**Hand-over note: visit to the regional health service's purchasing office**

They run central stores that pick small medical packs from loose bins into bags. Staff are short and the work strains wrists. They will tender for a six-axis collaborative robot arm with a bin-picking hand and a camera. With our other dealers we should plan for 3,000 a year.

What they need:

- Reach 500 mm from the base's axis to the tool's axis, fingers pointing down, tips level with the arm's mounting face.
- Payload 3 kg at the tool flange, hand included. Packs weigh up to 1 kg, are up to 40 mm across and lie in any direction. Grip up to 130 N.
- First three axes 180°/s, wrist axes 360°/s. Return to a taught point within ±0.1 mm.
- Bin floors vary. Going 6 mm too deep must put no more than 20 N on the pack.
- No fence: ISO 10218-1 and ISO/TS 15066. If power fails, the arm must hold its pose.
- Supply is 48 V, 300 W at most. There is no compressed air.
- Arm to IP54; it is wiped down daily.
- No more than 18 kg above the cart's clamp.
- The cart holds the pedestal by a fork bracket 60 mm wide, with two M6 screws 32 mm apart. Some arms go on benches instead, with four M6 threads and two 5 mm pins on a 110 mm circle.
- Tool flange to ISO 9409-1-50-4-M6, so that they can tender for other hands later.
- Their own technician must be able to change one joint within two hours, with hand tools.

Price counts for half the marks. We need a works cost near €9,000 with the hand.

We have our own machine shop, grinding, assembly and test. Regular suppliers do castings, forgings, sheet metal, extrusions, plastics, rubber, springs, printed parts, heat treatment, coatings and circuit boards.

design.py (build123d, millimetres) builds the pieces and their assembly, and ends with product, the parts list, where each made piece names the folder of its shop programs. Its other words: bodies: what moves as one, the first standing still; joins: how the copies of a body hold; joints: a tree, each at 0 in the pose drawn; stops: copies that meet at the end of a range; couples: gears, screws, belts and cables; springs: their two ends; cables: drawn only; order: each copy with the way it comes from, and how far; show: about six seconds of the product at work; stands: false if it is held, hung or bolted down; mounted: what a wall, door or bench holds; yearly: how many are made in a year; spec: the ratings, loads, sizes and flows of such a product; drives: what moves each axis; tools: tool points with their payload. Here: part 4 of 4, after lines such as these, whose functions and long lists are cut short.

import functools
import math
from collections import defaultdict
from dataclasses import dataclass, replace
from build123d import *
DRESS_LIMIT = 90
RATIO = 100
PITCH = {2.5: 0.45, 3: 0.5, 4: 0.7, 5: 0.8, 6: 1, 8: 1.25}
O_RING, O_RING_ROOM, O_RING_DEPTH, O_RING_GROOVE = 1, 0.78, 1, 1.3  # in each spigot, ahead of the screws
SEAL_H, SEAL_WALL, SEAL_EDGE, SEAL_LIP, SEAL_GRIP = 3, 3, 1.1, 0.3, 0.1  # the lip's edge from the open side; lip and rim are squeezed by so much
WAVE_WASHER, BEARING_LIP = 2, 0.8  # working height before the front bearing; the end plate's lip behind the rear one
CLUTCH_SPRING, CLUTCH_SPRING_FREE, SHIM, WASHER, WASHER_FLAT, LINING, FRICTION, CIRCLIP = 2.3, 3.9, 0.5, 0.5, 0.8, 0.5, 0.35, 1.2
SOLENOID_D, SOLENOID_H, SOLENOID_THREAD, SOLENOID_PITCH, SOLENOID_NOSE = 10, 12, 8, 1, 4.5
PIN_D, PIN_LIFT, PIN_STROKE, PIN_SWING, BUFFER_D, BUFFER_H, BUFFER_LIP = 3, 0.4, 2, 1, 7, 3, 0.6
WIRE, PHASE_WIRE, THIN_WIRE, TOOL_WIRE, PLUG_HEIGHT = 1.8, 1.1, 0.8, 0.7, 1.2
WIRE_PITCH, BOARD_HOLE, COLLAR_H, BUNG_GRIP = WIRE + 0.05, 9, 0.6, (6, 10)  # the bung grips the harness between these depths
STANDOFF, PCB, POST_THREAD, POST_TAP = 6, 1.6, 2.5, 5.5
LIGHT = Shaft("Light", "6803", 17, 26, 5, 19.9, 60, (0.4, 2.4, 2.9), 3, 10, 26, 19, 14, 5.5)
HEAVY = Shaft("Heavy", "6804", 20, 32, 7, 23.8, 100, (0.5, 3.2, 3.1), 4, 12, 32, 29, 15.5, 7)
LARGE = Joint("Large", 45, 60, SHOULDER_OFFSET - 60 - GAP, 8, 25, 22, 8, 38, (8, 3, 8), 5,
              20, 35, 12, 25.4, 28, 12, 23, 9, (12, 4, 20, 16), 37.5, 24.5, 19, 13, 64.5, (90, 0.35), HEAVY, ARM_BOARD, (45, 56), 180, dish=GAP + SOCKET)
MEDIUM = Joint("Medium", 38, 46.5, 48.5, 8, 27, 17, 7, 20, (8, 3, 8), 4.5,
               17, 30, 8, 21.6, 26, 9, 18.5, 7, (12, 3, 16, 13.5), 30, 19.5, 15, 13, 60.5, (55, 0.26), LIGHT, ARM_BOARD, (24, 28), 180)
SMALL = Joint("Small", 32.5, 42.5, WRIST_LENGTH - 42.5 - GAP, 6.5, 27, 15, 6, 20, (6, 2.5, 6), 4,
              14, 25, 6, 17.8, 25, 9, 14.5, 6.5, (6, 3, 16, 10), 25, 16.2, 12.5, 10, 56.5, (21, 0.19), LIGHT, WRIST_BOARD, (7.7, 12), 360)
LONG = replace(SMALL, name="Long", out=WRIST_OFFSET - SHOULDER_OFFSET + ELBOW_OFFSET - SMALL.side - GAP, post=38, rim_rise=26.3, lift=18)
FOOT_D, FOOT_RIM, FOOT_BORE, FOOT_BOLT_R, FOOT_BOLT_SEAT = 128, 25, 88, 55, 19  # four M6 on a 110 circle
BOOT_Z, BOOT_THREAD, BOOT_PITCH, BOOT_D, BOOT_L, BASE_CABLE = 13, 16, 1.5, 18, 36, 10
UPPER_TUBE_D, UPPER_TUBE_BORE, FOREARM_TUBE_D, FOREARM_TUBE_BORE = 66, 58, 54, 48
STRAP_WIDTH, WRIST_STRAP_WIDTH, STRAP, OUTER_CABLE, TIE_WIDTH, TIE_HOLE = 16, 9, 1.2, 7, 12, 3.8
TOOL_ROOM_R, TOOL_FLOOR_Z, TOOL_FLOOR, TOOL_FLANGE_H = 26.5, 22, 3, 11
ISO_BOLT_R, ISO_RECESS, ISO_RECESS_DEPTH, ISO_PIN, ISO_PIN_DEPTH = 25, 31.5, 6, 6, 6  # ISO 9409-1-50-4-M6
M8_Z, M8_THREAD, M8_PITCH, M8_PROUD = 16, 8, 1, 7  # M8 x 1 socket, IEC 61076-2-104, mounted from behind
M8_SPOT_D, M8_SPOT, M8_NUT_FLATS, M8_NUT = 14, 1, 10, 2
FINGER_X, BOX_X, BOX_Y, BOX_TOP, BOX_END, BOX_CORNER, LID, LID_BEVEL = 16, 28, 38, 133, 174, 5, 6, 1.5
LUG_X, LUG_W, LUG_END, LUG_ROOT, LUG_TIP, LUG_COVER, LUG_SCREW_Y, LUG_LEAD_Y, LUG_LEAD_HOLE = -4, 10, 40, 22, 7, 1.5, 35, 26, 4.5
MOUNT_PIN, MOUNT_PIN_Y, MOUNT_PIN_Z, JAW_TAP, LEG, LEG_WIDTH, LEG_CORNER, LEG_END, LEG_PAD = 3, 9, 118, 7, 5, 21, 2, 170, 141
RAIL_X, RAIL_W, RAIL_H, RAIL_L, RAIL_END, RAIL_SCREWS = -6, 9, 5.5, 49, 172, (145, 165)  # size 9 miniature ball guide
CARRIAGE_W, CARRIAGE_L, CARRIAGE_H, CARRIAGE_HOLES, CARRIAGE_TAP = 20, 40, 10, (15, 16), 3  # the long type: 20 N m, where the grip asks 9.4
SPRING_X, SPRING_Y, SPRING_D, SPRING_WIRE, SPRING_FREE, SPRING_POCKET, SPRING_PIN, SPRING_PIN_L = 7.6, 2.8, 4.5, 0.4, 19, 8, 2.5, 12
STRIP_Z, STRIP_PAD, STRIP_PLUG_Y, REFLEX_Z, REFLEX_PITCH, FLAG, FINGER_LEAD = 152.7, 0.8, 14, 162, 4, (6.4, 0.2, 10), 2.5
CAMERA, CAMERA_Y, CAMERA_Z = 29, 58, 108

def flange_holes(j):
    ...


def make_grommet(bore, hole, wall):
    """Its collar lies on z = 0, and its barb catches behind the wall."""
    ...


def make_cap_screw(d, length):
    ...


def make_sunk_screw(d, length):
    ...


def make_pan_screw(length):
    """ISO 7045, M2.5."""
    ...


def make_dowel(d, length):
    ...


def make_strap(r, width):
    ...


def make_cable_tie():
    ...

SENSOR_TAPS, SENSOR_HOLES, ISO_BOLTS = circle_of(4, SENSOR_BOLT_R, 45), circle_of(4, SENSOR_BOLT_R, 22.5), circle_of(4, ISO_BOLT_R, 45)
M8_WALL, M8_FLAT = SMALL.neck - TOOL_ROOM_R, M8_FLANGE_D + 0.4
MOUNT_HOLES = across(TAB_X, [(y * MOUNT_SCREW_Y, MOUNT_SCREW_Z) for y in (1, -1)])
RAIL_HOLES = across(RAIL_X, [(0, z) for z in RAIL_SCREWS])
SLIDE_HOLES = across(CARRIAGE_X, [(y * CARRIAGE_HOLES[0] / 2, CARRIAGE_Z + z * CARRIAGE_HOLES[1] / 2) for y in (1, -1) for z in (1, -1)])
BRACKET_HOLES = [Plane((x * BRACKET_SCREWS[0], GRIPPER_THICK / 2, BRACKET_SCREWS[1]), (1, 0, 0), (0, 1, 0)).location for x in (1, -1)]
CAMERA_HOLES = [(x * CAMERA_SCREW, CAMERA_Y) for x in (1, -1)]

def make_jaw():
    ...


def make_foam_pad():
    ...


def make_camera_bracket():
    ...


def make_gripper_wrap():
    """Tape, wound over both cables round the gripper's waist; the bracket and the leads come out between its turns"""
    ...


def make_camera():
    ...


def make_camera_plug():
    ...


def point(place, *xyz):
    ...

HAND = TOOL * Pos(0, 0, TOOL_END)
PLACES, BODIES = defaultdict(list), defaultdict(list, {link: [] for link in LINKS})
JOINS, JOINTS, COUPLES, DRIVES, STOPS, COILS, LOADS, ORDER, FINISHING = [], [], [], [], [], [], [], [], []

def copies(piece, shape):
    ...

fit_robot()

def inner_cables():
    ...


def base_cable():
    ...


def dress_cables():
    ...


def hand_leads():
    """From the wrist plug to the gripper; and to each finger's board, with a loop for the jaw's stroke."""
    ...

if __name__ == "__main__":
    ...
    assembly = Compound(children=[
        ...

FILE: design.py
        *copies("Foam pad", make_foam_pad()),  # Foam pad
        *copies("Finger grommet", make_grommet(FINGER_LEAD, LUG_LEAD_HOLE, LUG_COVER)),  # Finger grommet
        *copies("Camera bracket", make_camera_bracket()),  # Camera bracket
        *copies("Camera", make_camera()),  # Camera
        *copies("Camera plug", make_camera_plug()),  # Camera plug
        *copies("Cable tie", make_cable_tie()),  # Cable tie
        *copies("Gripper wrap", make_gripper_wrap()),  # Gripper wrap
        *copies("Gripper jaw", make_jaw()),  # Gripper jaw
        *copies("Forearm strap", make_strap(FOREARM_TUBE_D / 2, STRAP_WIDTH)),  # Forearm strap
        *copies("Wrist strap", make_strap(SMALL.barrel, WRIST_STRAP_WIDTH)),  # Wrist strap
        *copies("Screw M2.5x10", make_cap_screw(2.5, 10)),  # Screw M2.5x10
        *copies("Screw M3x5", make_cap_screw(3, 5)),  # Screw M3x5
        *copies("Screw M3x8", make_cap_screw(3, 8)),  # Screw M3x8
        *copies("Screw M3x12", make_cap_screw(3, 12)),  # Screw M3x12
        *copies("Screw M3x16", make_cap_screw(3, 16)),  # Screw M3x16
        *copies("Screw M3x20", make_cap_screw(3, 20)),  # Screw M3x20
        *copies("Screw M4x20", make_cap_screw(4, 20)),  # Screw M4x20
        *copies("Screw M4x25", make_cap_screw(4, 25)),  # Screw M4x25
        *copies("Screw M4x35", make_cap_screw(4, 35)),  # Screw M4x35
        *copies("Screw M6x12", make_cap_screw(6, 12)),  # Screw M6x12
        *copies("Screw M6x14", make_cap_screw(6, 14)),  # Screw M6x14
        *copies("Screw M6x30", make_cap_screw(6, 30)),  # Screw M6x30
        *copies("Screw M8x25", make_cap_screw(8, 25)),  # Screw M8x25
        *copies("Sunk screw M2.5x6", make_sunk_screw(2.5, 6)),  # Sunk screw M2.5x6
        *copies("Sunk screw M3x8", make_sunk_screw(3, 8)),  # Sunk screw M3x8
        *copies("Sunk screw M3x10", make_sunk_screw(3, 10)),  # Sunk screw M3x10
        *copies("Pan screw M2.5x6", make_pan_screw(6)),  # Pan screw M2.5x6
        *copies("Pan screw M2.5x8", make_pan_screw(8)),  # Pan screw M2.5x8
        *copies("Sealing screw", make_pan_screw(6)),  # Sealing screw
        *copies("Dowel 3x8", make_dowel(3, 8)),  # Dowel 3x8
        *copies("Dowel 2.5x12", make_dowel(SPRING_PIN, SPRING_PIN_L)),  # Dowel 2.5x12
        *copies("Dowel 5x12", make_dowel(5, 12)),  # Dowel 5x12
        *copies("Dowel 6x10", make_dowel(6, 10)),  # Dowel 6x10
    ])


# ================================================================ the product
GREY, BLUE, BRIGHT, BLACK = "#77797b paint", "#8fc1e3 plastic", "aluminium", "black anodised"


def made(name, material, finish, **more):
    return {name: {"folder": name.lower().replace(" ", "_"), "material": material, "finish": finish, **more}}


def bought(name, sold_as, finish, grams, material="steel", **more):
    return {name: {"bought": sold_as, "finish": finish, "material": material, "grams": grams, **more}}


def thread(d, start, end, male=False, pitch=None):
    return {"male": male, "d": d, "pitch": pitch or PITCH[d], "from": list(start), "to": list(end)}


def standoff(name, length, stud):
    return bought(name, f"hex standoff M2.5 x {length}, male-female", "brass", round(0.11 * length + 0.2, 1), "brass",
                  threads=[thread(POST_THREAD, (0, 0, 0), (0, 0, -stud), True), thread(POST_THREAD, (0, 0, length), (0, 0, length - 5))])


def seal(name, shaft_d, bore_d, width):
    return bought(name, f"shaft seal {shaft_d:g} x {bore_d:g} x {width}, NBR on a steel case", "black rubber", round(bore_d * (bore_d - shaft_d) * width / 300, 1), "rubber NBR")


def joint_pieces(j, cup, motor, grams):
    n, d = j.name, j.flange_screw[1]
    gear = f"strain wave reducer size {j.gear_size}, {RATIO}:1, {cup}, bore with two flats"
    bearing = f"crossed roller bearing {2 * j.hub_r:g} x {2 * j.gear_r:g}, with bolt holes"  # ordered with the reducer, to its hole circle
    motor = f"frameless servo motor {2 * j.stator_r:g} x {j.stack}, 48 V, {motor}"
    spring = f"crest-to-crest wave spring for a {j.shaft.collar} shaft, strip {j.clutch[1]} thick, {CLUTCH_SPRING_FREE} free, {j.clutch[0]} N at {CLUTCH_SPRING}"
    spline, flexspline, generator, outer, inner, stator, rotor = grams
    return {**made(f"{n} cap", "PC-ABS", BLUE), **made(f"{n} gasket", "foam", "black rubber"),  # closed-cell EPDM
            **made(f"{n} band", "rubber NBR", "black rubber"), **made(f"{n} slide ring", "PET", "white plastic"), **seal(f"{n} output seal", 2 * j.track_r, 2 * j.mouth_r, SEAL_H),
            f"{n} O-ring": {"bought": f"ORING {j.o_ring_bore:g}x{O_RING}"},
            **made(f"{n} output flange", "aluminium 7075-T6", BRIGHT), **made(f"{n} motor shaft", "alloy steel 42CrMo4", "steel"),
            **made(f"{n} end plate", "aluminium 6061-T6", BRIGHT), **made(f"{n} wire tube", "alloy steel 42CrMo4", "steel"),
            **bought(f"{n} circular spline", gear, "steel", spline), **bought(f"{n} wave generator", gear, "steel", generator),
            **bought(f"{n} flexspline", gear, "steel", flexspline, threads=[thread(d, (x, y, j.race_end), (x, y, j.race_end + 5)) for x, y in flange_holes(j)]),
            **bought(f"{n} outer race", bearing, "steel", outer), **bought(f"{n} inner race", bearing, "steel", inner),
            **bought(f"{n} stator", motor, "copper", stator), **bought(f"{n} rotor", motor, "blackened steel", rotor),
            **bought(f"{n} clutch spring", spring, "steel", round(3.3 * j.clutch[1], 1), "spring steel", flexible=True),
            **bought(f"{n} encoder read head", f"dual magnetic absolute encoder read head, 20 bit, 5 V, {2 * j.board.post_r} hole circle, {j.shaft.magnet_d} rings", "green plastic", 4, "FR4")}


def shaft_pieces(s):
    n = s.name
    return {**made(f"{n} brake star", "spring steel", "blackened steel"), **made(f"{n} friction washer", "steel DC01", "blackened steel"),
            **bought(f"{n} lining", f"dry clutch lining {s.collar} x {2 * s.star_root:g} x {LINING}, resin-bonded, friction {FRICTION} on steel", "brown plastic", 0.3, "bakelite"),
            **bought(f"{n} clutch shim", f"shim washer {s.collar} x {s.collar + 8}, picked from 0.1 to 1 thick", "steel", 1.2),
            **seal(f"{n} shaft seal", s.journal, s.seal_d, s.seal_w), **seal(f"{n} tube seal", s.tube_d, s.tube_seal_d, SEAL_H),
            f"{n} bearing inner ring": {"bought": f"BEARING {s.bearing}"}, f"{n} bearing outer ring": {"bought": f"BEARING {s.bearing}"},  # shielded, C3
            **bought(f"{n} wave washer", f"bearing preload wave washer for a {s.bearing_d} bore, three waves, {s.wave[2]} free, {s.preload} N at {WAVE_WASHER}", "steel",
                     round(s.wave[0] * s.wave[1] * s.bearing_d / 45, 1), "spring steel", flexible=True),
            **bought(f"{n} circlip", f"retaining clip, circlip DIN 471 {s.collar} x {CIRCLIP}", "blackened steel", 1.5, "spring steel", flexible=True),
            **bought(f"{n} tube bung", f"slit strain relief grommet, flared, for three {WIRE} wires in a bore of {s.tube_d - 2}", "black rubber", 0.4, "rubber NBR"),
            **bought(f"{n} motor encoder ring", f"encoder magnet ring {s.nose} x {s.magnet_d}, on a steel hub", "blackened steel", 7),
            **bought(f"{n} output encoder ring", f"encoder magnet ring {s.tube_d} x {s.magnet_d}, on a steel hub", "blackened steel", 9),
            **bought(f"{n} brake pin", SOLENOID, "steel", 1.5)}


# The drive board pulls the pin in with the whole 48 V for 30 ms (1.7 N cold, 1.2 hot), one joint after the other, and then holds it by chopping to 6 V, 0.4 W.
SOLENOID = "tubular pull solenoid 10 x 12 with spring-out swivel brake pin, spring 0.6 N, coil 12 V 1.5 W, 96 ohm"
GRIPPER = "electric servo gripper, parallel, rack and pinion, 50 stroke, 130 N, 24 V, self-locking"
GUIDE = f"miniature linear ball guide size 9, long carriage, light preload, sealed, 20 N m; rail {RAIL_L} long, tapped from below"
SLIP_RING = "capsule slip ring, 4 ways, 48 V 2 A"

product = {
    "name": "Six-axis collaborative robot arm with bin-picking hand",
    "yearly": 3000,
    "pieces": {
        **made("Pedestal column", "aluminium 6063-T6", BRIGHT), **made("Pedestal disc", "aluminium 6061-T6", BRIGHT), **made("Foot", "aluminium 6061-T6", BRIGHT),
        **bought("Column bracket", "fork bracket 60 wide for two size 8 slots", "black paint", 170, "aluminium"),
        **bought("Slot nut", "slot nut size 8, M6", "zinc steel", 10, threads=[thread(6, (0, 0, 2), (0, 0, -4))]),
        **{k: v for j in (LARGE, MEDIUM, LONG, SMALL) for k, v in made(f"{j.name} housing", "aluminium A380", GREY, inside=BRIGHT).items()},
        **made("Upper arm tube", "aluminium 6061-T6", BRIGHT), **made("Forearm tube", "aluminium 6061-T6", BRIGHT), **made("Elbow bend", "aluminium A356", GREY),
        **joint_pieces(LARGE, "high-torque long cup, 49 N m lasting, 147 in a shock", "0.88 N m at 8 A peak", (80, 55, 50, 225, 110, 300, 70)),
        **joint_pieces(MEDIUM, "short cup, 27 N m lasting, 71 in a shock", "0.5 N m at 5 A peak", (60, 28, 38, 130, 60, 185, 45)),
        **joint_pieces(SMALL, "short cup, 7.7 N m lasting, 35 in a shock", "0.175 N m at 3 A peak", (43, 20, 23, 90, 33, 110, 22)),
        **shaft_pieces(HEAVY), **shaft_pieces(LIGHT),
        **bought("Brake solenoid", SOLENOID, "zinc steel", 7, threads=[thread(SOLENOID_THREAD, (0, 0, 0), (0, 0, -SOLENOID_NOSE), True, SOLENOID_PITCH)]),
        **bought("Pin buffer", f"polyurethane buffer bush {PIN_D} x {BUFFER_D} x {BUFFER_H}, 90 Shore A, with a sliding liner", "black rubber", 0.15, "rubber"),
        **bought("Board bung", f"slit strain relief grommet for three {WIRE} wires, {BOARD_HOLE} hole and {PCB} wall", "black rubber", 0.2, "rubber NBR"),
        **bought("Window grommet", "oval cable grommet 14 x 7", "black rubber", 0.2, "rubber NBR"),
        **made("Arm drive board", "FR4", "green plastic"), **made("Wrist drive board", "FR4", "green plastic"), **made("Tool board", "FR4", "green plastic"),
        **standoff("Standoff", STANDOFF, 4.5), **standoff("Long standoff", STANDOFF + LONG.lift, 4.5),
        **{k: v for j in (LONG, SMALL) for k, v in standoff(f"Cap post {j.post}", j.post, 8).items()},
        **bought("Slip ring case", SLIP_RING, "black plastic", 2, "PBT-GF30"), **bought("Slip ring rotor", SLIP_RING, "black plastic", 1, "PBT-GF30"),
        **bought("Cable boot", "cable gland M16 x 1.5 with bend relief", "black plastic", 9, "PA6", threads=[thread(BOOT_THREAD, (0, 0, 0), (0, 0, -10), True, BOOT_PITCH)]),
        **bought("Base plug", "M23 inline connector, 48 V power and data, keyed", "nickel", 110, "brass"),
        **bought("Hand cable plug", "M12 inline plug, 8 pins, X-coded", "black plastic", 18, "PA6"),
        **made("Tool body", "aluminium 6061-T6", BRIGHT), **made("Tool flange", "aluminium 6061-T6", BRIGHT),
        **bought("Force sensor", "six-axis force and torque sensor, sealed, measures 30 N and 10 N m, overload stops inside for 800 N and 40 N m", BRIGHT, 55, "aluminium",
                 threads=[thread(3, (x, y, TOOL_FLOOR_Z + TOOL_FLOOR), (x, y, TOOL_FLOOR_Z + TOOL_FLOOR + 7)) for x, y in SENSOR_TAPS]),
        **bought("Tool socket", "M8 panel socket for rear mounting, 8 pins, 24 V, with leads", "nickel", 7, "brass",
                 threads=[thread(M8_THREAD, (0, 0, M8_PROUD), (0, 0, 1 - M8_WALL), True, M8_PITCH)]),
        **bought("Socket nut", "panel nut M8 x 1, 10 across flats", "nickel", 0.7, "brass", threads=[thread(M8_THREAD, (0, 0, 0), (0, 0, M8_NUT), pitch=M8_PITCH)]),
        "Socket O-ring": {"bought": f"ORING {M8_THREAD}x{O_RING}"},
        **bought("Wrist plug", "M8 angled plug, 8 pins, with guard", "black plastic", 20, "PA6"),
        **made("Coupling", "aluminium 6061-T6", BLACK),
        **bought("Gripper", GRIPPER, "black paint", 780, "aluminium", threads=[thread(4, hole.position, point(hole, 0, 0, -8)) for hole in BRACKET_HOLES]),
        **bought("Gripper jaw", GRIPPER, "blackened steel", 45, threads=[thread(3, point(hole, 0, 0, FINGER_X), point(hole, 0, 0, FINGER_X - JAW_TAP)) for hole in MOUNT_HOLES]),
        **made("Finger housing", "aluminium A380", "black paint"), **made("Mirrored finger housing", "aluminium A380", "black paint"), **made("Lug cover", "aluminium 5052-H32", BLACK),
        **made("Finger mount", "aluminium 7075-T6", BLACK), **made("Finger slide", "alloy steel 42CrMo4", "blackened steel"),
        **bought("Guide rail", GUIDE, "steel", 17, threads=[thread(3, hole.position, point(hole, 0, 0, RAIL_H)) for hole in RAIL_HOLES]),
        **bought("Guide carriage", GUIDE, "steel", 22, threads=[thread(3, hole.position, point(hole, 0, 0, -CARRIAGE_TAP)) for hole in SLIDE_HOLES]),
        **bought("Sensor flag", "self-adhesive matt white label 10 x 6.4", "white plastic", 0.02, "PET"),
        **bought("Finger grommet", "sleeve grommet for a 2.5 cable, 4.5 hole and 1.5 wall", "black rubber", 0.1, "rubber NBR"),
        **made("Fingertip", "alloy steel 42CrMo4", "blackened steel"), **made("Rubber tip", "rubber NBR", "black rubber"), **made("Finger spring", "spring steel", "steel"), **made("Proximity board", "FR4", "black plastic"),
        **bought("Foam pad", "double-sided foam tape 34 x 8 x 0.8", "black rubber", 0.1, "foam"),
        **made("Camera bracket", "aluminium 6063-T6", BLACK),
        **bought("Camera", "USB 3 area camera 29 x 29, 5 V 2 W, with lens", BRIGHT, 70, "aluminium", threads=[thread(3, (x, y, CAMERA_Z), (x, y, CAMERA_Z + 6)) for x, y in CAMERA_HOLES]),
        **bought("Camera plug", "USB 3 angled plug", "black plastic", 8, "PVC"),
        **bought("Forearm strap", "hook-and-loop strap 16 x 250", "#45464a plastic", 3, "fabric"), **bought("Wrist strap", "hook-and-loop strap 9 x 300", "#45464a plastic", 2, "fabric"),
        **bought("Cable tie", "hook-and-loop cable tie 12 x 80", "black plastic", 1, "fabric"), **bought("Gripper wrap", "fabric harness tape 19 wide, wound", "black plastic", 6, "fabric"),
        **bought("Sealing screw", "pan head sealing screw M2.5 x 6, O-ring in its head", "stainless steel", 0.4, "stainless steel 304", threads=[thread(2.5, (0, 0, 0), (0, 0, -6), True)]),
        # Socket screws are class 12.9, sunk ones 10.9, zinc flake coated. All but the caps' go in with threadlocker, which also seals the bulkheads' holes
        **{name: {"bought": f"{standard} {name.split()[-1]}", "finish": finish} for name in PLACES
           for start, standard, finish in (("Screw", "ISO4762", "zinc steel"), ("Sunk screw", "ISO10642", "zinc steel"), ("Pan screw", "ISO7045", "stainless steel"), ("Dowel", "ISO2338", "steel"))
           if name.startswith(start)}},
    "bodies": dict(BODIES),
    "joins": JOINS,
    "joints": JOINTS,
    "couples": COUPLES,
    "stops": STOPS,
    "springs": COILS,
    "drives": DRIVES,
    "tools": [{"on": "Tool flange-1", "at": list(HAND.position), "payload_kg": 3}],
    # Rails. 48 V, 6.3 A at most, from the control cabinet, which is left out. It holds the fuse, the mains earth and, on the arm's side of its contactor, the braking resistor.
    #   Base plug, base cable, then red and black from drive board to drive board through each wire tube and side port; through the slip ring (2 A) to the tool board's 1.5 A fuse.
    #   The grey cable beside them has four cores: the RS-485 pair, ended on the tool board, and two stop lines, each 48 V from a safety relay of its own and fused at 1 A.
    #   Stop line A alone feeds the gate drivers (12 V 5 mA on each board), stop line B alone the Brake solenoids (0.5 A to pull in, 8 mA each to hold); a turning motor can feed neither.
    #   The stop button ramps the motors down; after 0.5 s the relays open both lines and the contactor, whatever the controllers do: the bridges go dead, and the pins spring out.
    #   5 V 0.15 A, each drive board's fused 100 V converter: encoders, and 3.3 V for the bus, the controller and the monitor, a second processor that can reset it and drop the brake.
    #   The monitor measures the phase currents and the rail for itself, and has its own transceiver: it checks what the controller reports, and answers the cabinet on its own.
    #   24 V 0.6 A (1 A peak), the tool board's converter and resettable fuse: Tool socket, Wrist plug and its lead, Gripper. 5 V 0.1 A: Force sensor.
    #   5 V 0.9 A from the cell's computer on each Hand cable plug: one outside cable to the Camera, the other, split in two, to the Proximity boards.
    # At each of the six joints, on its own drive board: the stator (8 A peak large and 5 A medium, on two leads a phase; 3 A small) on the three-phase bridge, by the blue, yellow
    #   and brown leads; the Brake solenoid on two low-side switches in series, by the thin red and black leads; both encoders' read head on the SPI port, by the white lead.
    # The Force sensor reaches the tool board's SPI port by its white lead; the Gripper has its driver inside and talks RS-485 through the Tool socket.
    # Every harness comes ready-made and tested. Its keyed plugs, 7 x 2 for power and 5 x 3 for signals, pass one after the other through wire tubes and windows, each before its seam
    #   is closed; a joint comes off once they are pulled under its cap, and the bungs are out. Its wires are fine-stranded, for torsion. The plugs aren't drawn
    # The base cable and the outside cables end at their first connectors, which hang on them
    "cables": [base_cable(), *inner_cables(), *dress_cables(), *hand_leads()],
    "order": ORDER,
    "show": [{"move": {"base": -25, "shoulder": -18, "elbow": -12, "wrist 1": -30, "wrist 3": 45, "jaw 1": 20, "jaw 2": 20}, "seconds": 1.5},
             {"move": {"jaw 1": 0, "jaw 2": 0}, "seconds": 0.5},
             {"move": {"base": -100, "shoulder": 10, "elbow": -5, "wrist 1": 5, "wrist 2": 35, "wrist 3": -DRESS_LIMIT}, "seconds": 2},
             {"move": {"jaw 1": 20, "jaw 2": 20}, "seconds": 0.5},
             {"move": {"base": 0, "shoulder": 0, "elbow": 0, "wrist 1": 0, "wrist 2": 0, "wrist 3": 0, "jaw 1": 0, "jaw 2": 0}, "seconds": 1.5}],
    "stands": False,
    "mounted": ["Pedestal column-1"],  # the column goes on down to its cart; only its top is drawn
    "spec": {"grams": 11200 + 1500 + 3100, "volts": 48, "watts": 300, "ip": 54,
             "loads": LOADS, "mates": [["Foot-1", f"PCD {2 * FOOT_BOLT_R}"], ["Tool flange-1", f"PCD {2 * ISO_BOLT_R}"]]},
}
